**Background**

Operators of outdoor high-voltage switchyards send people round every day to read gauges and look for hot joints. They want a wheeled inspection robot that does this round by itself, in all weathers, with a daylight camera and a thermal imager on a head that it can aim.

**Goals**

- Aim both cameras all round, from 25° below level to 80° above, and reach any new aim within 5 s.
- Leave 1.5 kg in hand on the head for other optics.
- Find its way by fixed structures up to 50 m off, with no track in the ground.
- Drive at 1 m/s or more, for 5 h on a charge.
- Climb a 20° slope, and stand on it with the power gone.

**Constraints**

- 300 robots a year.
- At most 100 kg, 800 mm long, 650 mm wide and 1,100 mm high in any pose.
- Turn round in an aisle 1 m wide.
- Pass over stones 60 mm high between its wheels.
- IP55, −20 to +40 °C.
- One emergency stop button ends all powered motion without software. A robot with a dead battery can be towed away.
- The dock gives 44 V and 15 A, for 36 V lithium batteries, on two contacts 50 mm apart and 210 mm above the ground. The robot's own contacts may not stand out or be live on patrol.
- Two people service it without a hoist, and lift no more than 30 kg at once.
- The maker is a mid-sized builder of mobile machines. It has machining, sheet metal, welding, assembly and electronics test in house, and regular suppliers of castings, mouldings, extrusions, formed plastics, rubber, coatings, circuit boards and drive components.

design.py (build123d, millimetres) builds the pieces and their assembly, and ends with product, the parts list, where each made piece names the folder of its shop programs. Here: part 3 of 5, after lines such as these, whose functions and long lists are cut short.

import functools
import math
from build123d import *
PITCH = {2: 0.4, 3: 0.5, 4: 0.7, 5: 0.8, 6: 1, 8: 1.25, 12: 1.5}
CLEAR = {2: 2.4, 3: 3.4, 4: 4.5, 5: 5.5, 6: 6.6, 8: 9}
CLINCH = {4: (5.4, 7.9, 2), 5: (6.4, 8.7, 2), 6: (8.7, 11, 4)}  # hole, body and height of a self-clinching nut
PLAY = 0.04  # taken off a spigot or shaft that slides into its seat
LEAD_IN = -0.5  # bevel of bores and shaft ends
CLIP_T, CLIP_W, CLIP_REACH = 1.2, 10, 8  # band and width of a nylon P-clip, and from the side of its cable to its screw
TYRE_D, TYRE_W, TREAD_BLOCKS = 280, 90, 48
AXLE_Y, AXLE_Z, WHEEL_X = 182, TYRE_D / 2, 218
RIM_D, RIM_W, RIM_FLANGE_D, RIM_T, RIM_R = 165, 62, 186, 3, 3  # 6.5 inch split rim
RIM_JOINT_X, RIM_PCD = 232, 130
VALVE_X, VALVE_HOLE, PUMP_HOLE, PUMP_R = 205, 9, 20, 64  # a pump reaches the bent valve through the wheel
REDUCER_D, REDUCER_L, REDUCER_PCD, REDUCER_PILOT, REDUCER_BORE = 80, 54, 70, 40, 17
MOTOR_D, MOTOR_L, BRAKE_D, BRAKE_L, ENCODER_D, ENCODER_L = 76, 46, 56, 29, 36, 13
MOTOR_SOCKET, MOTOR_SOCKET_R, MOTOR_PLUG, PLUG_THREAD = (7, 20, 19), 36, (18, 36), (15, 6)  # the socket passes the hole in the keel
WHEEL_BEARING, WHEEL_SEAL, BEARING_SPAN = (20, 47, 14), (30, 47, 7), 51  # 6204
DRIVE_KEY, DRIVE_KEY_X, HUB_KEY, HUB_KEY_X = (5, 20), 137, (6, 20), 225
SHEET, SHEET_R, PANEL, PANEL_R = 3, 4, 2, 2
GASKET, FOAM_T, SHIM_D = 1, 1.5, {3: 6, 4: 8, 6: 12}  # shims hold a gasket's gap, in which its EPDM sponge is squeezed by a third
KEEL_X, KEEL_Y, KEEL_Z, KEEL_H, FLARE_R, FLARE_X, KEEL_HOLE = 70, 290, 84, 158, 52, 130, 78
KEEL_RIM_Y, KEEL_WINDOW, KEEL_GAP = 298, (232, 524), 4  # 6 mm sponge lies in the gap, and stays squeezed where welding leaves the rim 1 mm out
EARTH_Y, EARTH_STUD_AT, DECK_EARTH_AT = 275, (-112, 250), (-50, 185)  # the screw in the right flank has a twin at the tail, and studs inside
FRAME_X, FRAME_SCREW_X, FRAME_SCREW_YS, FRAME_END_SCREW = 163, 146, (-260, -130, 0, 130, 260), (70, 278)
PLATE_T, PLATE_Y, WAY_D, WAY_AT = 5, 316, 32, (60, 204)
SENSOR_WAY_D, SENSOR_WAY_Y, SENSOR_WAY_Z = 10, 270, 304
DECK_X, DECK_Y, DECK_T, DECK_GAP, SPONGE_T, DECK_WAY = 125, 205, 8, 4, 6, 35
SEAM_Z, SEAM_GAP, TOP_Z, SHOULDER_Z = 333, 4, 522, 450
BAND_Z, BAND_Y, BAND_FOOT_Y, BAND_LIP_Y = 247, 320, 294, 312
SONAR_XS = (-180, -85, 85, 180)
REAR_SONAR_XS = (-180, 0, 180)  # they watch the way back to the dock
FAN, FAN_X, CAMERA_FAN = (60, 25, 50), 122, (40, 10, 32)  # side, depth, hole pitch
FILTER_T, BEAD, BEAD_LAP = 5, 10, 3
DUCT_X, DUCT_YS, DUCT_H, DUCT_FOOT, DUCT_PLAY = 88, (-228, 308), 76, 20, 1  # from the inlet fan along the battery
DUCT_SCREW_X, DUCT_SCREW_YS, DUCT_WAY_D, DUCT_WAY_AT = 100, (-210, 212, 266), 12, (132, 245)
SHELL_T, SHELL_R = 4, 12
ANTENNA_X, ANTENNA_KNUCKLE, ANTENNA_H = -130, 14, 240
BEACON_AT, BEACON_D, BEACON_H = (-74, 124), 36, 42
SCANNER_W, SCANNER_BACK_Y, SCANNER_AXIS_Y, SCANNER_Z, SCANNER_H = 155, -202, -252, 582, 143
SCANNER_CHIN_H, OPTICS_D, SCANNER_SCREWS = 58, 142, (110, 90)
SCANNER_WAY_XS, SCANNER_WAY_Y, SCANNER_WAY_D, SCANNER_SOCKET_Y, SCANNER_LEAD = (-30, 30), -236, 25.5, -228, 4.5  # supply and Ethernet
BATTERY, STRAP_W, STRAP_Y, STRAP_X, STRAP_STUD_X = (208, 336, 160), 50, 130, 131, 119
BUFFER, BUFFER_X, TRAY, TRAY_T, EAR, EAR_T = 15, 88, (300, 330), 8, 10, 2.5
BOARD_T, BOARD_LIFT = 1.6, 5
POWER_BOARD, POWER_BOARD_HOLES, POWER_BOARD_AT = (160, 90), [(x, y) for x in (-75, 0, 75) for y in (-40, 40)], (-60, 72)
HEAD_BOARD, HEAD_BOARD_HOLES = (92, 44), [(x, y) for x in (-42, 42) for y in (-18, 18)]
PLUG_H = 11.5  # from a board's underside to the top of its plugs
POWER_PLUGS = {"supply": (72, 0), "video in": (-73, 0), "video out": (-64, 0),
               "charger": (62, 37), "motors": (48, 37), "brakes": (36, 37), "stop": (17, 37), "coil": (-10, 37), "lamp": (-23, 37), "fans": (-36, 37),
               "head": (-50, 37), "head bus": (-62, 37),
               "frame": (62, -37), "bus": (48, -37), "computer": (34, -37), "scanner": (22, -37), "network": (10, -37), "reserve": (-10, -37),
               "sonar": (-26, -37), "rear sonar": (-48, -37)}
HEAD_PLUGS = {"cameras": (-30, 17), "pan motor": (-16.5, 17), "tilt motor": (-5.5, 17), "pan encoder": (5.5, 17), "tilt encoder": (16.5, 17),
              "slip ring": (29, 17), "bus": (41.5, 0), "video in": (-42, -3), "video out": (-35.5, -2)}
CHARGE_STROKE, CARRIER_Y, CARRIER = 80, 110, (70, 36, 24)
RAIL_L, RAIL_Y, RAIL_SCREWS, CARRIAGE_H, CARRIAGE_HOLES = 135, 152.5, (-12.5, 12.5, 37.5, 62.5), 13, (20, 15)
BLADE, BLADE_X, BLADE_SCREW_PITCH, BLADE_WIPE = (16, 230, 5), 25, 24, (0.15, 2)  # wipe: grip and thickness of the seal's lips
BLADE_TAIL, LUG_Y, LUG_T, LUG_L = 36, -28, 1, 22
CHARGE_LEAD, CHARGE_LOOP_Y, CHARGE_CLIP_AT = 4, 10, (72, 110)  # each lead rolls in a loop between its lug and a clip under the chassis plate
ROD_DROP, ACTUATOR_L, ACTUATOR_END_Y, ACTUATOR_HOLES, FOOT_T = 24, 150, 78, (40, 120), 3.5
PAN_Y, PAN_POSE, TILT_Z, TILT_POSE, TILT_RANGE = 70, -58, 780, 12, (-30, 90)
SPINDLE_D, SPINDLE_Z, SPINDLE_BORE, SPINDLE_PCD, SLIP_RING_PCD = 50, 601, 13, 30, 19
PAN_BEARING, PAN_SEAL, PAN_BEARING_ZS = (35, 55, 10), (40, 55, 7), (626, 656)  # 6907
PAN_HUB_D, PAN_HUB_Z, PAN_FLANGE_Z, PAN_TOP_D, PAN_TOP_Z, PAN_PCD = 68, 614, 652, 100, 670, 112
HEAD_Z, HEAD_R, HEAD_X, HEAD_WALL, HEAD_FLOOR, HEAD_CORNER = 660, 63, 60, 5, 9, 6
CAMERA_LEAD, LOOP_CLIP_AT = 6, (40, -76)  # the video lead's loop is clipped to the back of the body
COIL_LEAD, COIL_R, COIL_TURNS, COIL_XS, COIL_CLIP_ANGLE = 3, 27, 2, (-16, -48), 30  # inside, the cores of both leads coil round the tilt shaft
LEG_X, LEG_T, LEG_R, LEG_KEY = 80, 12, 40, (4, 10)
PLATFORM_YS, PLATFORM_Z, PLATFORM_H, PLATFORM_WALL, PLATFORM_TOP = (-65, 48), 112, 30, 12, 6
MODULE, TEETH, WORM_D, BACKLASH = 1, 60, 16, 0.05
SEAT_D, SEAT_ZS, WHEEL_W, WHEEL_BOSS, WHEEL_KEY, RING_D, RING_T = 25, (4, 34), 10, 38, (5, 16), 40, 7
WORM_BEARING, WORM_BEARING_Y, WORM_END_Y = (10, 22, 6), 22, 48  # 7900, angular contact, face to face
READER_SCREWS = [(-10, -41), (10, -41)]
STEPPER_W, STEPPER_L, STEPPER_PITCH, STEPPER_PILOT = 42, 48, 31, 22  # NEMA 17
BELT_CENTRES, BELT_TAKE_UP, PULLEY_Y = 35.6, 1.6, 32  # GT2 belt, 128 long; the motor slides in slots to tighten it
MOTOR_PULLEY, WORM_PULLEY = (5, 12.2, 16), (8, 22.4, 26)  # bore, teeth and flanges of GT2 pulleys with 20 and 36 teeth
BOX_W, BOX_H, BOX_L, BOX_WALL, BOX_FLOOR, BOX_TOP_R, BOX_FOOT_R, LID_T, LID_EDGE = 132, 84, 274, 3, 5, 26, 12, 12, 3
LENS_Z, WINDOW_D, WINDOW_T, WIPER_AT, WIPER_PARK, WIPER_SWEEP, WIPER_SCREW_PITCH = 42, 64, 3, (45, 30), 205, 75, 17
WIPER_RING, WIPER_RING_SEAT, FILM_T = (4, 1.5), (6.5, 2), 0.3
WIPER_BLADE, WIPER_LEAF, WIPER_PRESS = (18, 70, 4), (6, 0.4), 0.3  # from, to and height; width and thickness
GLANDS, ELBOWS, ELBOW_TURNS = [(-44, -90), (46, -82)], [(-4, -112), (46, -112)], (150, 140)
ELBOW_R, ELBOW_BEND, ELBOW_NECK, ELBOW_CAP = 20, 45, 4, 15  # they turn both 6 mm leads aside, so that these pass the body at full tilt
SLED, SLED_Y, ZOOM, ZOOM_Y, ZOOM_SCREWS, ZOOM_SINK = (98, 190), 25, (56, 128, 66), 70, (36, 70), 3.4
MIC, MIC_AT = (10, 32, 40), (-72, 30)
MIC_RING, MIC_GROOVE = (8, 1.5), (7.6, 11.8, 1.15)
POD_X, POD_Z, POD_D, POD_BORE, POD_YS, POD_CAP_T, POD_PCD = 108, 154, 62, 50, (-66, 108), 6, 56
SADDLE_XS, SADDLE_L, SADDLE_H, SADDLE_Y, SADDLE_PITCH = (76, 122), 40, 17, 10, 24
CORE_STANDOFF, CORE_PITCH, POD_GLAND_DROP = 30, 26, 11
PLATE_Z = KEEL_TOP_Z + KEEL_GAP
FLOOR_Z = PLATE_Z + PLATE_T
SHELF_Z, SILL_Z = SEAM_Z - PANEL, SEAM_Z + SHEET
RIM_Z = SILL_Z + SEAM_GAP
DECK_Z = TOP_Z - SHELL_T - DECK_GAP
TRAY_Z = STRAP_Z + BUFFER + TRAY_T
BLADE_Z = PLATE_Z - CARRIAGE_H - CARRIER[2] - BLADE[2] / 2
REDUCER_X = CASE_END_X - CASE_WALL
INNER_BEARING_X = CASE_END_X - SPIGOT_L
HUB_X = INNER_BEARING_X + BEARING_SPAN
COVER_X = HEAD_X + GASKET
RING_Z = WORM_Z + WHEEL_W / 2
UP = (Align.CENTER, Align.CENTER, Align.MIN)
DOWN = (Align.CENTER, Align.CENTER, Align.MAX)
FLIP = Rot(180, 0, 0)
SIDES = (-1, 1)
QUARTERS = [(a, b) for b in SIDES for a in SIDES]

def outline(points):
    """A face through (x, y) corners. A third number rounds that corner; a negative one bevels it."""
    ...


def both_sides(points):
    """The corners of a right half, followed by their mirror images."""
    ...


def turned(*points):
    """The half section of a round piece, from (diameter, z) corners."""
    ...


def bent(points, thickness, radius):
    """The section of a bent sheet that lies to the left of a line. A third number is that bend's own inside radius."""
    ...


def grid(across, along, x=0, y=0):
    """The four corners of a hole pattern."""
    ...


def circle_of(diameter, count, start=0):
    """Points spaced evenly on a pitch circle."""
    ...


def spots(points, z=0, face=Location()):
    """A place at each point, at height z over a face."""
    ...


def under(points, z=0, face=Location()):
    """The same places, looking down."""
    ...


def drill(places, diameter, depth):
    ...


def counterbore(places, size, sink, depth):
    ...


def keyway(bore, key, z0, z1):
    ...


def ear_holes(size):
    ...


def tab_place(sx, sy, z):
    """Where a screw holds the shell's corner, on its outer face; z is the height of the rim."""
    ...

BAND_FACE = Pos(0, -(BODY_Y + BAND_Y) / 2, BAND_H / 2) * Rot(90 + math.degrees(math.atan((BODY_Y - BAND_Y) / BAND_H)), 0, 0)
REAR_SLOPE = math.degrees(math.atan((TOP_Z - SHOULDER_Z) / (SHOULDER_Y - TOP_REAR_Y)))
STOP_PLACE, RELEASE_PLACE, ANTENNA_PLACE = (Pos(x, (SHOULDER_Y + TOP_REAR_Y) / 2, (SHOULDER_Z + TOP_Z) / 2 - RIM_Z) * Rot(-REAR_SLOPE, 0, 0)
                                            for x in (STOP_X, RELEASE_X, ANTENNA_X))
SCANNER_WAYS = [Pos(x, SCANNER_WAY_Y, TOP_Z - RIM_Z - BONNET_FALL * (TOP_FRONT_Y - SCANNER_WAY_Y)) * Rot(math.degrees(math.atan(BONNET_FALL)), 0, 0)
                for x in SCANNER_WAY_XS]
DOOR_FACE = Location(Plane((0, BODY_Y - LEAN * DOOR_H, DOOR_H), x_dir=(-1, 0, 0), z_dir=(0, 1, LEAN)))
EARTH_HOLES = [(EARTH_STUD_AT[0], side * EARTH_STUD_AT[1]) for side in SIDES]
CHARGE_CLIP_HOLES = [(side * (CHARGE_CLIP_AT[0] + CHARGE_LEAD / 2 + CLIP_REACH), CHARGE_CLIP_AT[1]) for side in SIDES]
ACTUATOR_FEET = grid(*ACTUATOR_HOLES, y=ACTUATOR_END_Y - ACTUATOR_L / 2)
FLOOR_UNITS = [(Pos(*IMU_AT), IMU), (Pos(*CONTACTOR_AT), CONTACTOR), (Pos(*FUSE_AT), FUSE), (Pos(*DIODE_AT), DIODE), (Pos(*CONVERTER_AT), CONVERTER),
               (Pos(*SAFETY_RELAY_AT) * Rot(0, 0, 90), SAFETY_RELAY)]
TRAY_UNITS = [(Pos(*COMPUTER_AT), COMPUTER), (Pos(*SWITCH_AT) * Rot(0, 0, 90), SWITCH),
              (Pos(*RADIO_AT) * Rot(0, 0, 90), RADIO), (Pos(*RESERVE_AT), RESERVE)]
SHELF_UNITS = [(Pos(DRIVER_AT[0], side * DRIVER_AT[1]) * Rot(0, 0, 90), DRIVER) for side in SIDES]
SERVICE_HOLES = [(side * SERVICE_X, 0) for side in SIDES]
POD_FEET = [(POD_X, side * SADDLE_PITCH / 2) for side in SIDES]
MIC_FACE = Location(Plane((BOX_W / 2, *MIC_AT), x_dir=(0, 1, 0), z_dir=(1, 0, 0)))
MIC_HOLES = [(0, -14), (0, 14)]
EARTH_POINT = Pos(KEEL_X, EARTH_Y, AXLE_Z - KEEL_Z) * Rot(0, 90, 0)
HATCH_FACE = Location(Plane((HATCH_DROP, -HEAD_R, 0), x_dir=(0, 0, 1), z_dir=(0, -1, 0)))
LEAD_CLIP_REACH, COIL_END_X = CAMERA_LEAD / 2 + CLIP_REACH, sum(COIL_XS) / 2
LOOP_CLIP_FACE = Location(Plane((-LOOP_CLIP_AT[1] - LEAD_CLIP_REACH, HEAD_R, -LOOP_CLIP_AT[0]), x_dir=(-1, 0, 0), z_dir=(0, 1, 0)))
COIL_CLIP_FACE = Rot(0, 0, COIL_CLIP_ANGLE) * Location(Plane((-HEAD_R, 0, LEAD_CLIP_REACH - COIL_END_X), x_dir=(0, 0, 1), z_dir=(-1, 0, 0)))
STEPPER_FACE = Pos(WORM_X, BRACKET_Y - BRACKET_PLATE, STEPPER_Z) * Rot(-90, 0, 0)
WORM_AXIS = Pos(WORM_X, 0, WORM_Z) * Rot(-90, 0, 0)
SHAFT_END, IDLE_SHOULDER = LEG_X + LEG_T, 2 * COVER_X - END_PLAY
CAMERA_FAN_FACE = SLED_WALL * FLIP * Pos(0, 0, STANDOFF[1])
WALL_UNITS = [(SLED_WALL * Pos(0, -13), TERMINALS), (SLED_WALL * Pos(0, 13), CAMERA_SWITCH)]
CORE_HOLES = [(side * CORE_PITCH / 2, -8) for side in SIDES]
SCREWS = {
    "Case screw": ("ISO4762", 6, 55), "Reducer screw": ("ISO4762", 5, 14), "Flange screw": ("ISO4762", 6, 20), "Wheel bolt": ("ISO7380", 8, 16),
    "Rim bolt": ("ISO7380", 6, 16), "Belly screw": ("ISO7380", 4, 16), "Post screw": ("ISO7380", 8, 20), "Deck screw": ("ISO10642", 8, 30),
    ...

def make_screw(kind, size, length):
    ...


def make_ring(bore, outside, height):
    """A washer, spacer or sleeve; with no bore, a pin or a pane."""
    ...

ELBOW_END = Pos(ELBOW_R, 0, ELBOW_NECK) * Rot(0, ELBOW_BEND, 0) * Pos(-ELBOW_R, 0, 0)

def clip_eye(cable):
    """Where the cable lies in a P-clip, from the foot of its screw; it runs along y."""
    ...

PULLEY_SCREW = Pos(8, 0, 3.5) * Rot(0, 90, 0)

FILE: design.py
def make_pulley(bore, teeth, flange):
    """Without its teeth and its second set screw"""
    with BuildPart() as pulley:
        revolve(turned((bore, 7), (flange, 7), (flange, 8), (teeth, 8), (teeth, 15), (flange, 15), (flange, 16), (bore, 16)))
        revolve(turned((bore, 0), (16, 0), (16, 7), (bore, 7)))
        drill([PULLEY_SCREW], 4, 8)
    return pulley.part


def belt_plan(back):
    """Round the worm's pulley at the origin and the motor's on -y."""
    large, small = WORM_PULLEY[1] / 2 + back, MOTOR_PULLEY[1] / 2 + back
    sin = (large - small) / BELT_CENTRES
    cos = math.sqrt(1 - sin ** 2)
    with BuildSketch() as plan:
        add(outline(both_sides([(small * cos, -BELT_CENTRES - small * sin), (large * cos, -large * sin)])))
        Circle(large)
        with Locations((0, -BELT_CENTRES)):
            Circle(small)
    return plan.sketch


def make_belt():
    with BuildPart() as belt:
        extrude(belt_plan(0.65), 3, both=True)
        extrude(belt_plan(0), 3, both=True, mode=Mode.SUBTRACT)
    return belt.part


# Units that are bought as such

def make_tyre():
    """Block tread in four staggered rows; the tube is drawn as the tyre's lining."""
    bead, half, crown = RIM_W / 2, TYRE_W / 2, TYRE_D - 12
    wall = [(RIM_D, bead - 8), (RIM_D, bead, RIM_R + 0.5), (RIM_FLANGE_D + 2, bead), (RIM_FLANGE_D + 4, bead + 6), (218, half + 1, 20),
            (244, half - 1), (246, half), (crown - 14, half - 3), (crown - 6, half - 11), (crown, half - 24)]
    lining = [(RIM_D + 4, bead - 8, 4), (220, half - 4, 18), (crown - 12, half - 14, 14)]
    with BuildPart() as tyre:
        revolve(turned(*wall, *[(p[0], -p[1], *p[2:]) for p in wall[::-1]]))
        for side in SIDES:
            for near, far, tip, stagger in ((2, 19, TYRE_D, 0), (23, half - 3, TYRE_D - 6, 0.5)):
                step, turn = 360 / TREAD_BLOCKS, stagger + 0.25 * side
                corners = [circle_of(d, 1, step * (k + turn + a))[0] for k in range(TREAD_BLOCKS)
                           for d, a in ((crown - 18, -0.33), (tip, -0.28), (tip, 0.28), (crown - 18, 0.33))]
                with BuildSketch(Plane.XY.offset(side * near)):
                    add(outline(corners))
                    Circle(crown / 2 - 11, mode=Mode.SUBTRACT)
                extrude(amount=side * (far - near))
        revolve(turned(*lining, *[(p[0], -p[1], *p[2:]) for p in lining[::-1]]), mode=Mode.SUBTRACT)
    return tyre.part


def make_valve():
    knee = PUMP_R - RIM_D / 2
    with BuildPart() as valve:
        revolve(turned((0, -0.2), (VALVE_HOLE, -0.2), (VALVE_HOLE, -RIM_T - 0.3), (VALVE_HOLE + 2, -RIM_T - 0.3), (8, -12), (8, knee - 4, -1), (0, knee - 4)))
        with Locations((0, 0, knee)):
            Cylinder(3.5, RIM_JOINT_X - RIM_T - VALVE_X - 1, rotation=(0, 90, 0), align=UP)
    return valve.part


def make_reducer():
    """z = 0 is the flange; the motor lies below."""
    with BuildPart() as reducer:
        revolve(turned((0, -REDUCER_L), (REDUCER_D, -REDUCER_L, -1), (REDUCER_D, -42), (REDUCER_D - 6, -42), (REDUCER_D - 6, -14), (REDUCER_D, -14),
                       (REDUCER_D, 0, -1), (REDUCER_PILOT - PLAY, 0), (REDUCER_PILOT - PLAY, 3, LEAD_IN), (30.1, 3), (30.1, -26), (0, -26)))
        drill(spots(circle_of(REDUCER_PCD, 4, 45)), 5, 10)
    return reducer.part


def make_reducer_output():
    with BuildPart() as output:
        revolve(turned((REDUCER_BORE, -25.9), (30, -25.9), (30, 4), (REDUCER_BORE, 4, LEAD_IN)))
        keyway(REDUCER_BORE, DRIVE_KEY, -26, 4)
    return output.part


MOTOR_MOUTH = Pos(-MOTOR_SOCKET_R, 0, -MOTOR_L - MOTOR_SOCKET[2] / 2) * Rot(0, -90, 0)


def make_wheel_motor():
    with BuildPart() as motor:
        revolve(turned((0, -MOTOR_L), (MOTOR_D, -MOTOR_L, -1), (MOTOR_D, 0), (0, 0)))
        with Locations((-MOTOR_SOCKET_R, 0, -MOTOR_L)):
            Box(*MOTOR_SOCKET, align=(Align.MIN, Align.CENTER, Align.MAX))  # socket for phases, brake and encoder
        drill([MOTOR_MOUTH], *PLUG_THREAD)
    return motor.part


def make_motor_plug():
    (diameter, length), (thread, depth) = MOTOR_PLUG, PLUG_THREAD
    with BuildPart() as plug:
        revolve(turned((0, 1 - depth), (thread, 1 - depth, LEAD_IN), (thread, 0), (diameter, 0), (diameter, length - 12), (10, length), (0, length)))
    return plug.part


def make_wheel_brake():
    with BuildPart() as brake:
        revolve(turned((0, -BRAKE_L), (BRAKE_D, -BRAKE_L, -1), (BRAKE_D, -5), (BRAKE_D - 14, -5), (BRAKE_D - 14, -2), (BRAKE_D, -2), (BRAKE_D, 0), (0, 0)))
    return brake.part


def make_wheel_encoder():
    with BuildPart() as encoder:
        revolve(turned((0, -ENCODER_L), (ENCODER_D, -ENCODER_L, 2), (ENCODER_D, 0), (0, 0)))
    return encoder.part


def sockets(size):
    """The mouths of a unit's sockets: on top, or on its +y side if the top has fins."""
    length, width, height, count, fins = size
    face = Pos(0, width / 2 + 4, height / 2 - 2) * Rot(-90, 0, 0) if fins else Pos(0, 0, height + 4)
    return spots([((k + 0.5 - count / 2) * length / count, 0) for k in range(count)], 0, face)


def make_unit(size):
    """A boxed unit with an ear at each end."""
    length, width, height, count, fins = size
    with BuildPart() as unit:
        Box(length + 2 * EAR, width, EAR_T, align=UP)
        Box(length, width, height, align=UP)
        if fins:
            with Locations((0, 0, height)), GridLocations(length / fins, 0, fins - 1, 1):
                Box(0.6 * length / fins, width, 8, align=DOWN, mode=Mode.SUBTRACT)
        with Locations(*sockets(size)):
            Box(min(0.8 * length / count, 16), 10, 4, align=DOWN)
        drill(spots(ear_holes(size), EAR_T), CLEAR[4], EAR_T)
    return unit.part


def make_battery():
    with BuildPart() as battery:
        Box(*BATTERY, align=UP)
        fillet(battery.edges().filter_by(Axis.Y), 4)
        with Locations((0, -60, BATTERY[2]), (0, 60, BATTERY[2])):
            Box(110, 30, 16, align=DOWN, mode=Mode.SUBTRACT)  # hand holds
        with Locations((0, BATTERY[1] / 2, 125)):
            Box(48, 24, 20)  # keyed plug for power, charge and data
    return battery.part


def make_fan(side, depth, pitch, hole):
    with BuildPart() as fan:
        with BuildSketch():
            RectangleRounded(side, side, 3)
            Circle(side / 2 - 1.5, mode=Mode.SUBTRACT)
            Circle(side / 4)
            Rectangle(side, 2)
        extrude(amount=depth)
        with Locations((0, 0, depth / 2)), PolarLocations(0.33 * side, 7, start_angle=13):
            Box(0.22 * side, 0.7 * depth, 0.8, rotation=(50, 0, 0))
        drill(spots(grid(pitch, pitch), depth), hole, depth)
    return fan.part


def make_fan_filter():
    """A frame with its mat."""
    with BuildPart() as frame:
        with BuildSketch():
            RectangleRounded(FAN[0], FAN[0], 3)
        extrude(amount=FILTER_T)
        drill([Pos(0, 0, FILTER_T), FLIP], FAN[0] - 3, 1)
        drill(spots(grid(FAN[2], FAN[2]), FILTER_T), CLEAR[4], FILTER_T)
    return frame.part


def make_sonar():
    with BuildPart() as sonar:
        revolve(turned((0, -32), (18, -32), (18, -14), (22, -14), (22, 0), (26, 0), (26, 2.5, -1), (16, 2.5), (15, 1), (0, 1)))
    return sonar.part


def make_main_switch():
    with BuildPart() as switch:
        revolve(turned((0, -40), (38, -40, -2), (38, -PANEL), (22, -PANEL), (22, 8), (0, 8)))
        Box(6, 20, 20, align=UP)  # key
    return switch.part


def make_panel_device(cap):
    """For a 22 mm hole: the charging socket under its screw cap, or the brake release with its lock."""
    with BuildPart() as device:
        revolve(turned((0, -30), (20, -30), (20, -12), (22, -12), (22, 0), (29, 0), (29, 3, -1), (cap[0], 3), (*cap, -1), (0, cap[1])))
    return device.part


def make_stop_button():
    with BuildPart() as button:
        revolve(turned((0, -40), (20, -40), (20, -16), (22, -16), (22, 0), (29, 0), (29, 8), (22, 8), (22, 13), (40, 15), (40, 24, 6), (0, 27)))
    return button.part


def make_beacon():
    with BuildPart() as beacon:
        revolve(turned((0, -16), (18, -16), (18, -14), (22, -14), (22, 0), (BEACON_D, 0), (BEACON_D, BEACON_H, 14), (0, BEACON_H)))
    return beacon.part

def make_antenna():
    """z runs along its bulkhead; the rod is locked upright at the knuckle."""
    knuckle = Pos(0, 0, ANTENNA_KNUCKLE) * Rot(REAR_SLOPE, 0, 0)
    rod = turned((0, 0), (18, 0), (18, 19), (14, 25), (14, 44), (11, 44), (11, 46), (13, 46), (13, ANTENNA_H, 3), (0, ANTENNA_H))
    with BuildPart() as antenna:
        revolve(turned((0, -16), (16, -16), (16, 0), (26, 0), (26, 3, -1), (16, 3), (16, ANTENNA_KNUCKLE), (0, ANTENNA_KNUCKLE)))
        with Locations(knuckle):
            Cylinder(10, 20, rotation=(0, 90, 0))
        revolve(knuckle * rod, Axis(knuckle.position, Plane(knuckle).z_dir))
    return antenna.part


def make_vent():
    with BuildPart() as vent:
        revolve(turned((0, -7), (8, -7), (8, 0), (15, 0), (15, 5, 2), (0, 5)))
    return vent.part


SCANNER_NOSE_Y, SCANNER_FRAME = SCANNER_AXIS_Y - SCANNER_BACK_Y, 10


def make_scanner_body():
    """y = 0 is its back, z = 0 its underside."""
    with BuildPart() as body:
        Box(SCANNER_W, -SCANNER_NOSE_Y - SCANNER_FRAME, SCANNER_H, align=(Align.CENTER, Align.MAX, Align.MIN))
        fillet(body.edges().group_by(Axis.Y)[-1], 8)
        drill(under(grid(*SCANNER_SCREWS, y=SCANNER_H / 2), 0, Location(Plane.XZ)), 6, 9)
        drill(under([(x, SCANNER_SOCKET_Y - SCANNER_BACK_Y) for x in SCANNER_WAY_XS]), 18, 12)  # M12 sockets
    return body.part


def make_scanner_front():
    with BuildPart() as front:
        with Locations((0, SCANNER_NOSE_Y)):
            Cylinder(SCANNER_W / 2, SCANNER_CHIN_H, arc_size=180, rotation=(0, 0, 180), align=(Align.CENTER, Align.MIN, Align.MIN))
            Box(SCANNER_W, SCANNER_FRAME, SCANNER_CHIN_H, align=(Align.CENTER, Align.MIN, Align.MIN))
        with BuildSketch(Plane.XZ.offset(SCANNER_W / 2 - SCANNER_NOSE_Y)):
            add(outline([(-48, 0), (48, 0), (34, 16), (-34, 16)]))  # recessed lamp panel
        extrude(amount=-9, mode=Mode.SUBTRACT)
    return front.part


def make_scanner_optics():
    low, top = SCANNER_CHIN_H, SCANNER_H
    with BuildPart() as optics:
        revolve(turned((0, low), (OPTICS_D, low), (OPTICS_D, low + 20, -2), (OPTICS_D - 14, low + 20), (OPTICS_D - 26, top - 19), (OPTICS_D, top - 19, -2),
                       (OPTICS_D, top), (0, top)), revolution_arc=-180)
        with Locations((0, 0, low)):
            Box(SCANNER_W, SCANNER_FRAME, top - low, align=(Align.CENTER, Align.MIN, Align.MIN))
    return optics.part


def make_rail():
    with BuildPart() as rail:
        extrude(Plane.XZ * outline(both_sides([(6, 0), (6, 4), (5, 5), (5, 6), (6, 7), (6, 8)])), RAIL_L / 2, both=True)
        counterbore(spots([(0, y) for y in RAIL_SCREWS], 8), 3, 8 - FOOT_T, 8)
    return rail.part


def make_carriage():
    with BuildPart() as carriage:
        extrude(Plane.XZ * outline(both_sides([(6.03, 8.03), (6.03, 7), (5.03, 6), (5.03, 5), (6.03, 4), (6.03, 3), (13.5, 3), (13.5, CARRIAGE_H)])), 17,
                both=True)
        drill(spots(grid(*CARRIAGE_HOLES), CARRIAGE_H), 3, 4)
    return carriage.part


ROD_AXIS = Pos(0, 0, -ROD_DROP) * Rot(-90, 0, 0)
ROD_TIP = CARRIER_Y - CARRIER[1] / 2 - ACTUATOR_END_Y


def make_actuator():
    """It hangs under z = 0, with its nose at y = 0."""
    with BuildPart() as actuator:
        Box(ACTUATOR_HOLES[0] + 10, ACTUATOR_L, FOOT_T, align=(Align.CENTER, Align.MAX, Align.MAX))
        Box(28, ACTUATOR_L, ROD_DROP + 14, align=(Align.CENTER, Align.MAX, Align.MAX))
        drill([ROD_AXIS], 8.1, 8)
        drill([ROD_AXIS * Pos(0, 0, -8)], 14.1, CHARGE_STROKE + 12)
        drill(spots(ACTUATOR_FEET, 0, Pos(0, -ACTUATOR_END_Y)), CLEAR[3], FOOT_T)
    return actuator.part


def make_actuator_rod():
    back = -CHARGE_STROKE - 20
    with BuildPart() as rod:
        revolve(turned((0, back), (14, back), (14, back + 12), (8, back + 12), (8, ROD_TIP), (4, ROD_TIP), (4, ROD_TIP - 11), (0, ROD_TIP - 11)))
    return rod.part


def make_stepper():
    with BuildPart() as stepper:
        extrude(outline([(x, y, -4.5) for x, y in circle_of(STEPPER_W * math.sqrt(2), 4, 45)]), -STEPPER_L)
        Cylinder(STEPPER_PILOT / 2, 2, align=UP)
        drill([Pos(0, 0, 2)], 5.06, 40)
        drill(spots(grid(STEPPER_PITCH, STEPPER_PITCH)), 3, 4.5)
        with Locations((0, 0, -STEPPER_L)):
            Box(16, 8, 4, align=DOWN)  # socket
    return stepper.part


def make_stepper_shaft():
    with BuildPart() as shaft:
        revolve(turned((0, -37.9), (5, -37.9), (5, 22, -0.3), (0, 22)))
        with Locations((2, 0, 5)):
            Box(1, 5, 17, align=(Align.MIN, Align.CENTER, Align.MIN), mode=Mode.SUBTRACT)
    return shaft.part


def make_encoder_reader():
    y, top = READER_SCREWS[0][1], RING_Z + RING_T
    with BuildPart() as reader:
        extrude(Plane.YZ * outline([(y - 6, 0), (y + 6, 0), (y + 6, RING_Z + 1), (-RING_D / 2 - 0.5, RING_Z + 1), (-RING_D / 2 - 0.5, top), (y - 6, top)]),
                15, both=True)
        drill(spots(READER_SCREWS, top), CLEAR[3], top)
    return reader.part


def make_slip_ring():
    with BuildPart() as stator:
        revolve(turned((0, -26), (12.5, -26), (12.5, 0), (24, 0), (24, 2), (8.06, 2), (8.06, -20), (0, -20)))
        drill(spots(circle_of(SLIP_RING_PCD, 3, 60), 2), CLEAR[2], 2)
    return stator.part


def make_slip_ring_rotor():
    with BuildPart() as rotor:
        revolve(turned((0, -19.9), (8, -19.9), (8, 10), (0, 10)))
        with Locations((-4, 0, 6), (4, 0, 6)):
            Box(3, 8, 4, align=UP, mode=Mode.SUBTRACT)
    return rotor.part


def make_zoom_camera():
    width, length, height = ZOOM
    with BuildPart() as camera:
        with Locations((0, -10)):
            Box(width, length - 20, height, align=UP)
        with Locations((0, length / 2, LENS_Z - BOX_FLOOR - SHEET)):
            Cylinder(26, 20, rotation=(-90, 0, 0), align=DOWN)
        drill(under(grid(*ZOOM_SCREWS)), 3, 6)
    return camera.part


def make_thermal_core():
    with BuildPart() as core:
        Box(34, 34, 62, align=UP)
        revolve(turned((0, 62), (30, 62), (30, 72), (38, 72), (38, 106, -1), (0, 106)))
        drill(under(CORE_HOLES), 3, 8)
    return core.part


LAMP_YS = (-50, 60)
LAMP_SCREWS = [Pos(0, POD_D / 2, SADDLE_Y + y) * Rot(-90, 0, 0) for _, y in POD_FEET]


def make_lamp():
    """In the saddle, like the thermal tube: +y is down."""
    with BuildPart() as lamp:
        revolve(turned((0, LAMP_YS[0]), (POD_D, LAMP_YS[0], 8), (POD_D, LAMP_YS[1], -1), (POD_D - 8, LAMP_YS[1]), (POD_D - 8, LAMP_YS[1] - 5),
                       (0, LAMP_YS[1] - 5)))
        drill(LAMP_SCREWS, 4, 11)
    return lamp.part


def make_microphone():
    with BuildPart() as microphone:
        with BuildSketch():
            RectangleRounded(*MIC[1:], 4)
        extrude(amount=MIC[0])
        drill(spots(MIC_HOLES, MIC[0]), CLEAR[3], MIC[0])
        drill(spots(circle_of(12, 6) + [(0, 0)], MIC[0]), 3, 2)
        add(make_ring(*MIC_GROOVE), mode=Mode.SUBTRACT)  # for the O-ring round its lead
    return microphone.part


def make_window_heater():
    """A clear film on the inside of the glass; its tail is folded out onto the lid's inner face, z = 0."""
    radius, glass = WINDOW_D / 2 - 4.5, LID_T - WINDOW_T
    with BuildPart() as film:
        with Locations((0, 0, glass)):
            Cylinder(radius, FILM_T, align=DOWN)
        extrude(Plane.XZ * outline([(-radius - 8, -FILM_T), (FILM_T - radius, -FILM_T), (FILM_T - radius, glass), (-radius, glass), (-radius, 0),
                                    (-radius - 8, 0)]), 3, both=True)
    return film.part


def make_wiper_motor():
    with BuildPart() as motor:
        revolve(turned((0, -52), (25, -52, -1), (25, 0), (4.06, 0), (4.06, -10), (0, -10)))
        drill(spots([(0, side * WIPER_SCREW_PITCH / 2) for side in SIDES]), 3, 5)
    return motor.part


def make_wiper_shaft():
    with BuildPart() as shaft:
        Cylinder(2, LID_T + 17, align=UP)
        with Locations((1.5, 0, LID_T + 17)):
            Box(1, 4, 6, align=(Align.MIN, Align.CENTER, Align.MAX), mode=Mode.SUBTRACT)
    return shaft.part


WIPER_CLAMP = Pos(-5.5, 0, 4.5) * Rot(0, -90, 0)  # set screw on the shaft's flat


def make_wiper_arm():
    """z = 0 is the glass. The leaf is bent 2 mm further than it sits, and presses the blade on with 0.7 N."""
    middle, back, (width, thick) = sum(WIPER_BLADE[:2]) / 2, WIPER_BLADE[2], WIPER_LEAF
    with BuildPart() as arm:
        revolve(turned((4 + PLAY, 2), (11, 2), (11, 7), (4 + PLAY, 7)))
        extrude(Plane.XZ * bent([(4, 7 - thick), (middle - 14, 7 - thick), (middle - 4, back), (middle + 4, back)], thick, 2), width / 2, both=True)
        drill([WIPER_CLAMP], 3, 5)
    return arm.part


def make_wiper_blade():
    start, end, back = WIPER_BLADE
    with BuildPart() as blade:
        extrude(Plane.YZ.offset(start) * outline(both_sides([(0.25, -WIPER_PRESS), (1.5, back / 2), (1.5, back)])), end - start)
    return blade.part


# Where the pieces stand

CORNERS = [Pos(0, sy * AXLE_Y, AXLE_Z) * Rot(0, 0, 90 - 90 * sx) * Rot(0, 90, 0) for sx, sy in QUARTERS]
BOTH_WAYS = [Rot(0, 0, 0), Rot(0, 0, 180)]
FRONT_BAND, REAR_BAND = (turn * Pos(0, 0, BAND_Z) for turn in BOTH_WAYS)
SONARS = [band * BAND_FACE * Pos(x, 0) for band, xs in ((FRONT_BAND, SONAR_XS), (REAR_BAND, REAR_SONAR_XS)) for x in xs]
KEEL_HALVES = [turn * Pos(0, 0, KEEL_Z) for turn in BOTH_WAYS[::-1]]
NOSE, TAIL = (turn * Pos(0, -KEEL_Y, KEEL_Z) * Rot(90, 0, 0) for turn in BOTH_WAYS)
BELLY_PLACE = Pos(0, 0, KEEL_Z - KEEL_GAP - SHEET)
MOTORS = [corner * Pos(0, 0, REDUCER_X - REDUCER_L) * Rot(0, 0, 90 * sx * sy) for corner, (sx, sy) in zip(CORNERS, QUARTERS)]  # sockets toward the belly cover
EARTH_POINTS = [half * EARTH_POINT for half in KEEL_HALVES]
EARTH_STUDS, DECK_EARTH = spots(EARTH_HOLES, FLOOR_Z), Pos(*DECK_EARTH_AT, DECK_Z - DECK_T) * FLIP
EARTH_LUGS = [*[place * Pos(0, 0, -SHEET - CLINCH[5][2]) * FLIP * Rot(0, 0, -90) for place in EARTH_POINTS],
              *[place * Pos(0, 0, k * LUG_T) * Rot(0, 0, turn) for place, turns in zip([*EARTH_STUDS, DECK_EARTH], ((100, 180), (0, 180), (90, -90)))
                for k, turn in enumerate(turns)]]
SHELVES = [(turn * Pos(0, 0, SHELF_Z) * place, size) for turn in BOTH_WAYS for place, size in SHELF_UNITS]
ON_FLOOR = [(Pos(0, 0, FLOOR_Z) * place, size) for place, size in FLOOR_UNITS]
ON_TRAY = [(Pos(0, 0, TRAY_Z) * place, size) for place, size in TRAY_UNITS]
TABS = [tab_place(sx, sy, RIM_Z) for sx, sy in QUARTERS]
CARRIER_PLACE = Pos(0, CARRIER_Y, BLADE_Z + BLADE[2] / 2)
MOUNT = Pos(0, SCANNER_BACK_Y, TOP_Z)
BASE = Pos(0, PAN_Y, DECK_Z)
HEAD = Pos(0, PAN_Y) * Rot(0, 0, PAN_POSE)
PAN_STAGE = HEAD * Pos(0, 0, PAN_TOP_Z) * Rot(0, 0, 180)
BODY = HEAD * Location(Plane((0, 0, TILT_Z), x_dir=(0, 0, -1), z_dir=(-1, 0, 0)))
COVERS = [BODY * Pos(0, 0, -COVER_X), BODY * FLIP * Pos(0, 0, -COVER_X)]
STAGES = [PAN_STAGE, COVERS[0]]
WHEEL_TURNS = (-PAN_POSE, -TILT_POSE)
SPINDLE, SHAFT = DRIVEN = [stage * Rot(0, 0, turn) for stage, turn in zip(STAGES, WHEEL_TURNS)]
WORMS = [stage * WORM_AXIS * Rot(0, 0, -TEETH * turn) for stage, turn in zip(STAGES, WHEEL_TURNS)]
CRADLE = HEAD * Pos(0, 0, TILT_Z) * Rot(TILT_POSE, 0, 0)
LEGS = [CRADLE * Location(Plane.YZ.offset(x)) for x in (LEG_X, -SHAFT_END)]
BOX = CRADLE * Pos(0, 0, PLATFORM_Z)
REAR_LID, FRONT_LID = LIDS = [BOX * turn * Location(Plane.XZ.offset(BOX_L / 2 + GASKET)) for turn in BOTH_WAYS]
SLED_PLACE = BOX * Pos(0, 0, BOX_FLOOR)
SADDLES = [BOX * Pos(0, SADDLE_Y) * turn for turn in BOTH_WAYS]
POD = CRADLE * Pos(POD_X, POD_YS[0] + POD_CAP_T, POD_Z) * Rot(-90, 0, 0)
LAMP = CRADLE * Pos(-POD_X, 0, POD_Z) * Rot(-90, 0, 0)
SHAFT_ENDS = [CRADLE * Rot(0, side * 90, 0) * Pos(0, 0, SHAFT_END) for side in (1, -1)]
WIPER = FRONT_LID * Pos(*WIPER_AT)
HEAD_HATCH = BODY * HATCH_FACE * Pos(0, 0, GASKET)
HEAD_BOARD_PLACE = HEAD_HATCH * Rot(0, 180, 0) * Pos(0, 0, BOARD_LIFT)
POWER_BOARD_PLACE = Pos(*POWER_BOARD_AT, TRAY_Z + BOARD_LIFT)
STOP, RELEASE, ANTENNA, REAR_DOOR, *SCANNER_GLANDS = (Pos(0, 0, RIM_Z) * place for place in (STOP_PLACE, RELEASE_PLACE, ANTENNA_PLACE, DOOR_FACE, *SCANNER_WAYS))
ANTENNA_LUG = ANTENNA * Pos(0, 0, -SHELL_T) * FLIP * Rot(0, 0, 90)
CHARGE_SOCKET, MAIN_SWITCH = spots(SERVICE_HOLES, 0, REAR_BAND * BAND_FACE)
LUGS = [CARRIER_PLACE * Pos(side * BLADE_X, LUG_Y, -BLADE[2]) * Rot(0, 180, 0) for side in SIDES]
CHARGE_CLIPS = [place * turn for place, turn in zip(under(CHARGE_CLIP_HOLES, PLATE_Z), BOTH_WAYS[::-1])]
LOOP_CLIP, COIL_CLIP = BODY * LOOP_CLIP_FACE, BODY * COIL_CLIP_FACE * Pos(0, 0, math.sqrt((HEAD_R - HEAD_WALL) ** 2 - (CLIP_W / 2) ** 2) - HEAD_R) * FLIP
ELBOW_PLACES = [BOX * Pos(*at) * Rot(0, 0, turn) * FLIP for at, turn in zip(ELBOWS, ELBOW_TURNS)]
ON_WALL = [(SLED_PLACE * place, size) for place, size in WALL_UNITS]
FANS = under([(-FAN_X, 0), (FAN_X, 0)], -PANEL, REAR_BAND * BAND_FACE)
BOARD_SPOTS = spots(POWER_BOARD_HOLES, 0, POWER_BOARD_PLACE) + spots(HEAD_BOARD_HOLES, 0, HEAD_BOARD_PLACE)
PLACES = {}


def each(frames, places):
    return [frame * place for frame in frames for place in places]


def raised(frames, *heights):
    return each(frames, [Pos(0, 0, z) for z in heights])


def turned_over(frames, z=0):
    return each(frames, [Pos(0, 0, z) * FLIP])


def fit(name, piece, *places):
    """The copies of a piece, whose places are kept for the order of assembly."""
    PLACES[name] = places
    return [place * piece for place in places]


def screws(name, *places):
    return fit(name, make_screw(*SCREWS[name]), *places)


# Words for the product's lists

def named(*names, part=0, of=1):
    """The copies of these pieces, or one of several equal shares of them."""
    return [f"{name}-{k + 1}" for name in names for k in range(len(PLACES[name])) if k * of // len(PLACES[name]) == part]


def numbered(name, *numbers):
    return [f"{name}-{number}" for number in numbers]


def place_of(copy):
    name, number = copy.rsplit("-", 1)
    return PLACES[name][int(number) - 1]


def point(frame, *at):
    return [round(v, 3) for v in (frame * Pos(*at)).position]


def way(frame, *along):
    return [round(v, 6) + 0 for v in ((frame * Pos(*along)).position - frame.position).normalized()]


def made(material, finish, *names):
    return {name: {"folder": name.lower().replace(" ", "_"), "material": material, "finish": finish} for name in names}


def bought(title, finish, material, grams, *threads, **words):
    return {"bought": title, "finish": finish, "material": material, "grams": grams, **({"threads": list(threads)} if threads else {}), **words}


def tapped(places, size, depth, pitch=None, male=False):
    return [{"male": male, "d": size, "pitch": pitch or PITCH[size], "from": point(place, 0, 0, 0), "to": point(place, 0, 0, -depth)} for place in places]


def threaded(size, pitch, z0, z1, male=True):
    return tapped([Pos(0, 0, z1)], size, z1 - z0, pitch, male)[0]


def joined(how, copies, hosts):
    """Each copy with its host; several copies in a row share one."""
    return [[copy, hosts[k * len(hosts) // len(copies)], how] for k, copy in enumerate(copies)]


def put(copies, frame=Location(), along=(0, 0, 1), travel=100):
    return {"put": [copies] if isinstance(copies, str) else copies, "from": way(frame, *along), "travel": travel}


def inserted(copies, along=(0, 0, 1), travel=60):
    """Steps in which each copy comes along its own axis; those that point the same way share a step."""
    steps = [put(copy, place_of(copy), along, travel) for copy in copies]
    ways = list(dict.fromkeys(tuple(step["from"]) for step in steps))
    return [{"put": [step["put"][0] for step in steps if tuple(step["from"]) == w], "from": list(w), "travel": travel} for w in ways]


def built(name, first, *steps):
    """A group that is built aside on its first piece."""
    return {"group": name, "steps": [{"put": [first]}, *steps]}


def hinge(name, on, frame, **words):
    return {"name": name, "type": "hinge", "on": on, "moves": name, "at": point(frame, 0, 0, 0), "axis": way(frame, 0, 0, 1), **words}


WHEELS = ["front right wheel", "front left wheel", "rear right wheel", "rear left wheel"]
AXES = ["pan", "tilt"]
BELOW, SIDEWAYS = (0, 0, -1), (1, 0, 0)


def wheel_steps(k):
    """Gear motor, axle and wheel of one corner."""
    at, mine = CORNERS[k], functools.partial(named, part=k, of=4)
    rings = [numbered("Wheel bearing inner ring", n) + numbered("Wheel bearing outer ring", n) for n in (2 * k + 1, 2 * k + 2)]
    return [
        built(f"drive {k + 1}", *mine("Drive case"), put(mine("Reducer", "Reducer output", "Wheel motor", "Wheel brake", "Wheel encoder"), at, BELOW),
              *inserted(mine("Reducer screw"))),
        put(f"@drive {k + 1}", at), *inserted(mine("Case screw"), travel=120),
        {"put": mine("Motor plug"), "path": [[0, -40 * QUARTERS[k][1], 0], [-20 * QUARTERS[k][0], 0, 0], [0, 0, -100]]},
        built(f"axle {k + 1}", *mine("Axle"), put(rings[0], at, BELOW), put(rings[1], at), *inserted(mine("Drive key", "Hub key")),
              put(mine("Bearing housing"), at, travel=120), put(mine("Wheel seal"), at), put(mine("Flange ring"), at, BELOW)),
        put(f"@axle {k + 1}", at), *inserted(mine("Flange screw"), travel=120),
        put(mine("Wheel hub"), at), put(mine("Axle washer"), at), put(mine("Axle nut"), at),
        built(f"wheel {k + 1}", *mine("Inner rim"), *inserted(mine("Valve"), BELOW, 30), put(mine("Tyre"), at), put(mine("Outer rim"), at),
              *inserted(mine("Rim bolt")), *inserted(mine("Rim nut"))),
        put(f"@wheel {k + 1}", at), put(mine("Wheel cap"), at), *inserted(mine("Wheel bolt"))]


def worm_drive(k):
    """Bracket, worm, stepper and belt, built aside."""
    at, mine = STAGES[k] * WORM_AXIS, functools.partial(named, part=k, of=2)
    rings = [numbered("Worm bearing inner ring", n) + numbered("Worm bearing outer ring", n) for n in (2 * k + 1, 2 * k + 2)]
    return built(f"{AXES[k]} drive", *mine("Worm bracket"),
                 built(f"{AXES[k]} worm", *mine("Worm"), put(rings[0], at, BELOW), put(rings[1], at)), put(f"@{AXES[k]} worm", at), put(mine("Worm shim"), at),
                 put(mine("Worm circlip"), at), put(mine("Stepper", "Stepper shaft"), at, BELOW), *inserted(mine("Stepper screw")),
                 put(mine("Motor pulley", "Worm pulley"), at), *inserted(numbered("Set screw", k + 1, k + 3)),
                 {"put": mine("Belt"), "in_place": "wound"})  # an endless belt, slipped on while the motor is slack


def wheel_on_shaft(k):
    mine = functools.partial(named, part=k, of=2)
    return [*inserted(mine("Wheel key")), *[put(mine(name), STAGES[k], travel=160) for name in ("Worm wheel", "Encoder ring", "Wheel circlip")]]


def bearing(name, number):
    return [f"{name} bearing inner ring-{number}", f"{name} bearing outer ring-{number}"]


# Cables

TIGHT, HANGING = 3.6, 12


def cable(diameter, *route):
    """A route runs from socket to socket through corner points; a name is the body that carries what follows, a number its bend radius in diameters."""
    corners, body, radius = [], "chassis", TIGHT * diameter
    for step in route:
        if isinstance(step, str):
            body = step
        elif isinstance(step, (int, float)):
            radius = step * diameter
        else:
            corners.append((body, step if isinstance(step, Location) else Vector(*step), radius))
    for _ in range(2):  # it leaves each socket straight, as far as the next corner lies
        (body, socket, radius), (_, then, _) = corners[:2]
        out, then = Vector(way(socket, 0, 0, 1)), then.position if isinstance(then, Location) else then
        knee = socket.position + out * max(3.3 * diameter, out.dot(then - socket.position))
        corners = [(body, socket.position, 0), (body, knee, radius), *corners[1 + ((knee - then).length < 2 * diameter):]][::-1]
    corners, radii = [corner[:2] for corner in corners], [corner[2] for corner in corners[1:-1]]
    runs = [b - a for (_, a), (_, b) in zip(corners, corners[1:])]
    needs = [0, *[radius * math.tan(math.radians(a.get_angle(b)) / 2) for radius, a, b in zip(radii, runs, runs[1:])], 0]
    room = [min(1, run.length / max(a + b, 1e-6)) for run, a, b in zip(runs, needs, needs[1:])]
    through = [(*corners[0], runs[0])]
    for k, (body, at) in enumerate(corners[1:-1]):
        cut = needs[k + 1] * min(room[k:k + 2])
        through += [(body, at + runs[k + side].normalized() * cut * (2 * side - 1), runs[k + side]) for side in (0, 1)]
    through.append((*corners[-1], runs[-1]))
    kept = [p for k, p in enumerate(through) if k == 0 or (p[1] - through[k - 1][1]).length > 1.5]
    return {"d": diameter, "finish": "black rubber",
            "through": [[body, [round(v, 2) for v in at], [round(v, 4) for v in run.normalized()]] for body, at, run in kept]}


def spanned(first, second):
    """Two runs of one lead on different bodies; it hangs free between them."""
    return {**first, "through": first["through"] + second["through"]}


def mouth(frame, at, out):
    return frame * Location(Plane(at, z_dir=out))


def mouths(unit):
    place, size = unit
    return [place * socket for socket in sockets(size)]


def lug_mouth(lug):
    return mouth(lug, (0, -LUG_L, 3), (0, -1, 0))


def through_floor(sx, sy, dx, dy, *heights):
    """Through a grommet of the chassis plate, off its middle by dx and dy outward."""
    return [(sx * (WAY_AT[0] + dx), sy * (WAY_AT[1] + dy), z) for z in heights]


def chassis_cables():
    (imu,), contactor, fuse, diode, converter, relay = map(mouths, ON_FLOOR)
    computer, switch, radio, reserve = map(mouths, ON_TRAY)
    plug = {name: POWER_BOARD_PLACE * Pos(*at, PLUG_H) for name, at in POWER_PLUGS.items()}
    battery = [Pos(x, BATTERY[1] / 2 + 12, FLOOR_Z + 125) * Rot(-90, 0, 0) for x in (-14, 14, 0)]
    inlet, release = (under([(-4, 0), (4, 0)], -30, place) for place in (CHARGE_SOCKET, RELEASE))
    isolator, stop = under([(8, 0), (-8, 0), (0, 9)], -40, MAIN_SWITCH), under([(-6, 0), (0, 0), (6, 0)], -40, STOP)
    scanner = [[Pos(x, SCANNER_SOCKET_Y, SCANNER_Z + 12) * FLIP, (x, SCANNER_SOCKET_Y, SCANNER_Z - 12), point(gland, 0, 0, 30), point(gland, 0, 0, -56)]
               for x, gland in zip(SCANNER_WAY_XS, SCANNER_GLANDS)]
    slip_ring, earth = under(grid(4, 4, y=PAN_Y), PAN_TOP_Z + SEAT_ZS[1] - 26), [lug_mouth(lug) for lug in EARTH_LUGS]
    low, high = TRAY_Z + 42, TRAY_Z + 59  # the two levels of the loom under the deck
    from_behind = lambda name, z=low: [(plug[name].position.X, 150, z), plug[name]]
    out_of_duct = lambda dx, start: [(DUCT_WAY_AT[0] + dx, DUCT_WAY_AT[1], z) for z in (start, 425)]
    cables = [
        cable(7, battery[0], (-14, 203, 379), fuse[0]),
        cable(4, diode[0], (-13, 202, 310), (-37, 240, 310), fuse[3]),
        cable(4, inlet[1], (50, 280, 302), (54, 224, 302), diode[2]),
        cable(4, inlet[0], (58, 276, 303), (58, 262, 379), (14, 226, 379), battery[1]),
        cable(3, battery[2], (0, 200, 379), (26, 196, 462), (28, 24, 467), (11, 0, 465), computer[3]),
        cable(6, fuse[1], (-62, 240, 311), isolator[0]),
        cable(6, isolator[1], (-46, 276, 365), contactor[0]),
        cable(6, isolator[2], (-54, 284, 420), (-122, 215, 420), (-122, -222, 420), (-22.5, -222, 400), converter[0]),
        cable(5, converter[1], (22.5, -224, 400), (122, -224, 420), (122, -20, 420), (172, 22, 420), (172, 22, low + 8), (30, 22, low + 8), plug["supply"]),
        cable(3, plug["computer"], (-46, 15, low + 8), (-54, 0, 465), computer[0]),
        cable(3, plug["bus"], (-28, 15, low + 8), (-32, 0, 465), computer[1]),
        cable(4, computer[5], (85, -5, 475), (85, -38, high), switch[4]),
        cable(3, plug["network"], (-100, 0, low + 5), radio[2]),
        cable(3, plug["network"], (20, -10, high), switch[3]),
        cable(4, radio[1], (0, -70, high), switch[2]),
        cable(4, ANTENNA * Pos(0, 0, -16) * FLIP, point(ANTENNA, 0, 0, -60), (-152, 120, low + 6), (-152, -50, low + 6), radio[0]),
        cable(SCANNER_LEAD, *scanner[0], (-76, -176, 458), (-76, -30, 462), (-70, 8, high - 8), plug["scanner"]),
        cable(SCANNER_LEAD, *scanner[1], (80, -176, 460), (80, -140, high), switch[0]),
        *[cable(3, lead, (lead.position.X, lead.position.Y, z), plug[name])
          for lead, name, z in zip(slip_ring, ("video out", "head bus", "head", "motors"), (low + 8, low + 4, low, low - 4))],
        cable(4, plug["video in"], (-133, 8, high), (165, 8, high), (165, -86, high), switch[1]),
        cable(3, Pos(*BEACON_AT, TOP_Z - 16) * FLIP, (*BEACON_AT, 494), (-74, 160, 494), (-74, 160, 470), plug["lamp"]),
        cable(3, imu, (-11, -170, high), (-11, 10, high), computer[2]),
        cable(3, Pos(0, ACTUATOR_END_Y - ACTUATOR_L, PLATE_Z - ROD_DROP) * Rot(90, 0, 0), (20, -110, 225), *through_floor(1, -1, 7, 0, 225, 426),
              (67, 185, 426), (40, 185, low), *from_behind("charger")),

        # Stop circuit and brake release
        cable(4, stop[0], (20, 250, 436), (-112, 212, 410), (-116, 33, 410), relay[2]),
        cable(4, relay[0], (-119, -33, 424), (-158, 0, 424), (-158, 140, 424), (-158, 150, low - 6), *from_behind("stop", low - 6)),
        cable(3, contactor[1], (16, 246, 400), (-114, 206, 400), (-114, 0, 400), relay[1]),
        cable(3, contactor[2], (28, 230, 420), (10, 200, low - 8), *from_behind("coil")),
        cable(3, plug["reserve"], (-40, 48, high - 4), reserve[0]),
        cable(3, reserve[1], (113, 130, high - 4), (60, 170, high - 4), (60, 225, 440), stop[1]),
        cable(4, stop[2], point(STOP, 6, 0, -62), point(RELEASE, -4, 0, -62), release[0]),

        # Bonds
        cable(4, earth[0], (-62, -275, 215), *through_floor(-1, -1, 3, 7, 215, 320), (-66, -242, 320), earth[2]),
        cable(4, earth[1], (62, 275, 192), (-56, 255, 192), *through_floor(-1, 1, 3, 7, 215, 300), (-112, 210, 300), earth[4]),
        cable(4, earth[3], (-116, -206, 426), (-166, -150, 426), (-166, 16, 426), (-166, 16, low), (2, 4, low), plug["frame"]),
        cable(3, fuse[2], (-50, 240, 426), (34, 190, 426), (34, 180, low - 8), (34, 35, low - 8), plug["frame"]),
        cable(4, earth[5], (-80, 284, 360), (-8, 250, 450), (-8, 185, 470), earth[6]),
        cable(4, earth[7], (-88, 215, high), (-88, 250, 470), lug_mouth(ANTENNA_LUG))]
    for side, lug, clip, start in zip(SIDES, LUGS, CHARGE_CLIPS, ([diode[1]], [battery[1], (40, 230, 379)])):
        x, y, z = (clip * clip_eye(CHARGE_LEAD)).position
        cables.append(cable(CHARGE_LEAD, *start, *through_floor(side, 1, 6, -4, 330, 222), (x, y + 25, z), HANGING, (x, CHARGE_LOOP_Y, z), "charger", lug_mouth(lug)))
        fan = mouth(REAR_BAND * BAND_FACE, (-side * (FAN_X + 12), 0, -PANEL - FILTER_T - FAN[1]), BELOW)
        way_up = out_of_duct(2, 310) if side > 0 else [(-134, 268, 425)]
        cables.append(cable(3, fan, *way_up, (-60, 220, low - 8), (-76, 150, low), plug["fans"]))
    for sonar in SONARS:
        x, end = sonar.position.X, math.copysign(1, sonar.position.Y)
        inside = math.copysign(min(abs(x), 132), x)
        way_in = [(x, end * SENSOR_WAY_Y, SENSOR_WAY_Z), (inside, end * SENSOR_WAY_Y, SENSOR_WAY_Z)] if abs(x) > FRAME_X else []
        way_up = out_of_duct(-2, SENSOR_WAY_Z) if end > 0 and x > DUCT_X else [(inside, end * (SENSOR_WAY_Y + 20 * (not way_in)), 400)]
        way_on = ([(-80, -215, low - 10), (-84, -150, low - 10), (-88, 0, low - 5), plug["sonar"]] if end < 0 else
                  [(-130, 215, low - 10), (-146, 150, low - 10), (-146, 35, low - 10), plug["rear sonar"]])
        cables.append(cable(3, sonar * Pos(0, 0, -32) * FLIP, *way_in, *way_up, *way_on))
    for (sx, sy), driver in zip(((1, -1), (1, 1), (-1, 1), (-1, -1)), map(mouths, SHELVES)):
        bus, power, safe, brake, phases = sorted(driver, key=lambda socket: abs(socket.position.Y))
        motor = MOTORS[QUARTERS.index((sx, sy))] * MOTOR_MOUTH * Pos(0, 0, MOTOR_PLUG[1])
        cables += [
            cable(6, contactor[3], (sx * 132, 225, 405), (sx * 136, power.position.Y, 405), power),
            cable(3, plug["brakes"], (-26, 140, low + 6), (sx * 160, 140, low + 6), (sx * 160, safe.position.Y, 420), safe),
            cable(3, release[1], point(RELEASE, 4, 0, -90), (sx * 146, 190, 392), (sx * 146, brake.position.Y, 392), brake),
            cable(4, computer[4], (32 + 30 * sx, 15, 467), (sx * 160, 12 + 4 * sy, 468), (sx * 160, bus.position.Y, 420), bus),
            cable(6, motor, (sx * 52, sy * 86, 192), *through_floor(sx, sy, -6, -2, 192, 350), (sx * 128, sy * 225, 350), (sx * 128, phases.position.Y, 345), phases)]
    return cables


def sheath_end(side, out):
    """Where the sheath of a 6 mm lead ends, just inside its gland on the tilt shaft."""
    return mouth(CRADLE, (side * LEG_X, 0, 0), (side * out, 0, 0))

def coil(side, x, plug):
    """The sleeved cores leave the tilt shaft at x, wind twice round it and pass the clip; tilting changes the turns' radius from 24 to 29."""
    count, clip_x, cradle = 4 * COIL_TURNS - 2, COIL_END_X + side * COIL_LEAD / 2, functools.partial(point, CRADLE)
    corners = circle_of(2 * COIL_R * math.sqrt(2), 4, 135) * COIL_TURNS
    turns = [cradle(x + (clip_x - x) * k / (count + 1), y, z) for k, (z, y) in enumerate(corners[:count + 1])]
    eye = functools.partial(point, COIL_CLIP * clip_eye(CAMERA_LEAD) * Pos(COIL_END_X - clip_x, 0))
    return spanned(cable(COIL_LEAD, "tilt", sheath_end(side, -1), cradle(x, 0, 0), cradle(x, 0, COIL_R - 2), mouth(CRADLE, (x, 11, COIL_R - 2), (0, -1, 0))),
                   cable(COIL_LEAD, "pan", COIL_R / COIL_LEAD, mouth(CRADLE, (x, COIL_R, 0), BELOW), *turns, TIGHT, eye(0, -11, 0), eye(0, 11, 0),
                         point(plug, 0, 0, 14), plug))


def head_cables():
    axis = HEAD * Pos(0, 0, TILT_Z)
    head, cradle, box = (functools.partial(point, frame) for frame in (axis, CRADLE, BOX))
    plug = {name: HEAD_BOARD_PLACE * Pos(*at, PLUG_H) for name, at in HEAD_PLUGS.items()}
    motors = [stage * STEPPER_FACE * Pos(0, 0, -STEPPER_L - 4) * FLIP for stage in STAGES]
    terminal, switch = map(mouths, ON_WALL)
    at = lambda socket, y, z: box(point(BOX.inverse() * socket, 0, 0, 0)[0], y, z)
    into_box = lambda k, z, *on: [TIGHT, box(*GLANDS[k], -36), box(*GLANDS[k], z), *on]
    knee, elbows = ELBOW_NECK + ELBOW_R * math.tan(math.radians(ELBOW_BEND / 2)), each(ELBOW_PLACES, [ELBOW_END * Pos(0, 0, ELBOW_CAP)])
    by_elbow = lambda k, z, *on: [ELBOW_R / CAMERA_LEAD, box(*ELBOWS[k], -knee), TIGHT, box(*ELBOWS[k], z), *on]
    belly, rotor = LOOP_CLIP * clip_eye(CAMERA_LEAD), mouth(PAN_STAGE, (0, -4, SEAT_ZS[1] + 9), (0, -1, 0))
    return [
        cable(3, "pan", rotor, head(0, 16, -67), head(29, 36, -66), plug["slip ring"]),
        cable(2, "pan", rotor, head(0, 12, -67), head(24, 28, -67), head(41.5, 38, -67), plug["bus"]),
        cable(3, "pan", rotor, head(0, 22, -67), head(-16, 34, -67), head(-42, 35, -74), plug["video in"]),
        cable(3, "pan", motors[0], head(-38, 38, -56), head(-16.5, 38, -56), plug["pan motor"]),
        cable(3, "pan", motors[1], head(7, 37, -38), head(13, 37, -62), head(-10, 37, -62), plug["tilt motor"]),
        cable(2.5, "pan", mouth(PAN_STAGE, (-15, -34, RING_Z + 4), (-1, 0, 0)), head(26, 34, -83), head(26, 41, -56), head(5.5, 41, -50),
              plug["pan encoder"]),
        cable(2.5, "pan", mouth(COVERS[0], (15, -41, 16), SIDEWAYS), head(45, 39, -46), head(16.5, 39, -48), plug["tilt encoder"]),
        # Video and supply: their sleeved cores coil round the tilt shaft, and the sheathed leads leave its two ends. The supply's loop stands beside
        # the body and tilts as a whole. The video's loop is clipped to the body, and bends only between that clip and its elbow: its 250 mm
        # there keep a radius of 23 at the upper stop, and of 45 or more from level down to the lower one.
        coil(1, COIL_XS[0], plug["video out"]), coil(-1, COIL_XS[1], plug["cameras"]),
        spanned(cable(CAMERA_LEAD, "pan", sheath_end(1, 1), head(140, 0, 0), head(132, -68, -18), 8, point(belly, 0, -41, 0), 9, point(belly, 0, 98, 0),
                      mouth(belly, (60, 90, 3), (-60, 8, -3))),
                cable(CAMERA_LEAD, "tilt", ELBOW_R / CAMERA_LEAD, elbows[1] * FLIP, *by_elbow(1, 12, box(27, -114, 51), switch[3]))),
        cable(CAMERA_LEAD, "tilt", sheath_end(-1, 1), cradle(-140, 0, 0), cradle(-156, -70, -44), 8, cradle(-86, -64, 70), TIGHT,
              point(elbows[0], 0, 0, 12), *by_elbow(0, 25, terminal[3])),
        cable(3.5, "tilt", LAMP * Pos(0, 0, LAMP_YS[0]) * FLIP, cradle(-120, -86, 130), HANGING, cradle(-122, -84, 66), cradle(-92, -76, 60),
              *into_box(0, 25, box(-44, -116, 25), terminal[1])),
        cable(3.5, "tilt", POD * Pos(0, POD_GLAND_DROP, 8 + CORE_STANDOFF) * FLIP, HANGING, cradle(116, -108, 100), cradle(86, -98, 72),
              *into_box(1, 38, box(44, -128, 51), at(switch[2], -128, 51), switch[2])),
        cable(2, "tilt", terminal[4], at(terminal[4], -100, 25), at(switch[1], -100, 51), switch[1]),
        cable(3, "tilt", switch[0], at(switch[0], -102, 51), at(switch[0], -102, 72), box(-12, -30, 72), box(-12, -18, 50),
              mouth(BOX, (-12, ZOOM_Y - ZOOM[1] / 2, 50), (0, -1, 0))),
        cable(2, "tilt", terminal[2], at(terminal[2], -98, 25), box(-17, -98, 68), box(0, -36, 68), box(0, -18, 50),
              mouth(BOX, (0, ZOOM_Y - ZOOM[1] / 2, 50), (0, -1, 0))),
        cable(2, "tilt", BOX * MIC_FACE * FLIP, box(55, -72, 30), box(55, -30, 42), box(12, -18, 50), mouth(BOX, (12, ZOOM_Y - ZOOM[1] / 2, 50), (0, -1, 0))),
        cable(2, "tilt", terminal[0], at(terminal[0], -98, 25), box(-56, -98, 30), box(-56, 4, 30), point(WIPER, 0, 0, -76), WIPER * Pos(0, 0, -52) * FLIP),
        cable(2, "tilt", terminal[7], at(terminal[7], -100, 25), box(55, -102, 46), box(55, 0, 46), mouth(FRONT_LID, (-WINDOW_D / 2, LENS_Z, -FILM_T), BELOW)),
        cable(2, "tilt", terminal[6], at(terminal[6], -98, 25), box(17, -98, 70), box(10, -53, 70),
              mouth(SLED_PLACE * CAMERA_FAN_FACE, (10, -CAMERA_FAN[0] / 2, 5), (0, -1, 0)))]


if __name__ == "__main__":
    wheel_bearings = raised(CORNERS, INNER_BEARING_X, HUB_X - WHEEL_BEARING[2])
    set_screws = [PULLEY_SCREW * Pos(0, 0, -sink) for sink in (2, 0.5)]
    pan_bearings = raised([PAN_STAGE], *[z - PAN_TOP_Z for z in PAN_BEARING_ZS])
    worm_bearings = raised(each(STAGES, [WORM_AXIS]), -WORM_BEARING_Y - WORM_BEARING[2], WORM_BEARING_Y)
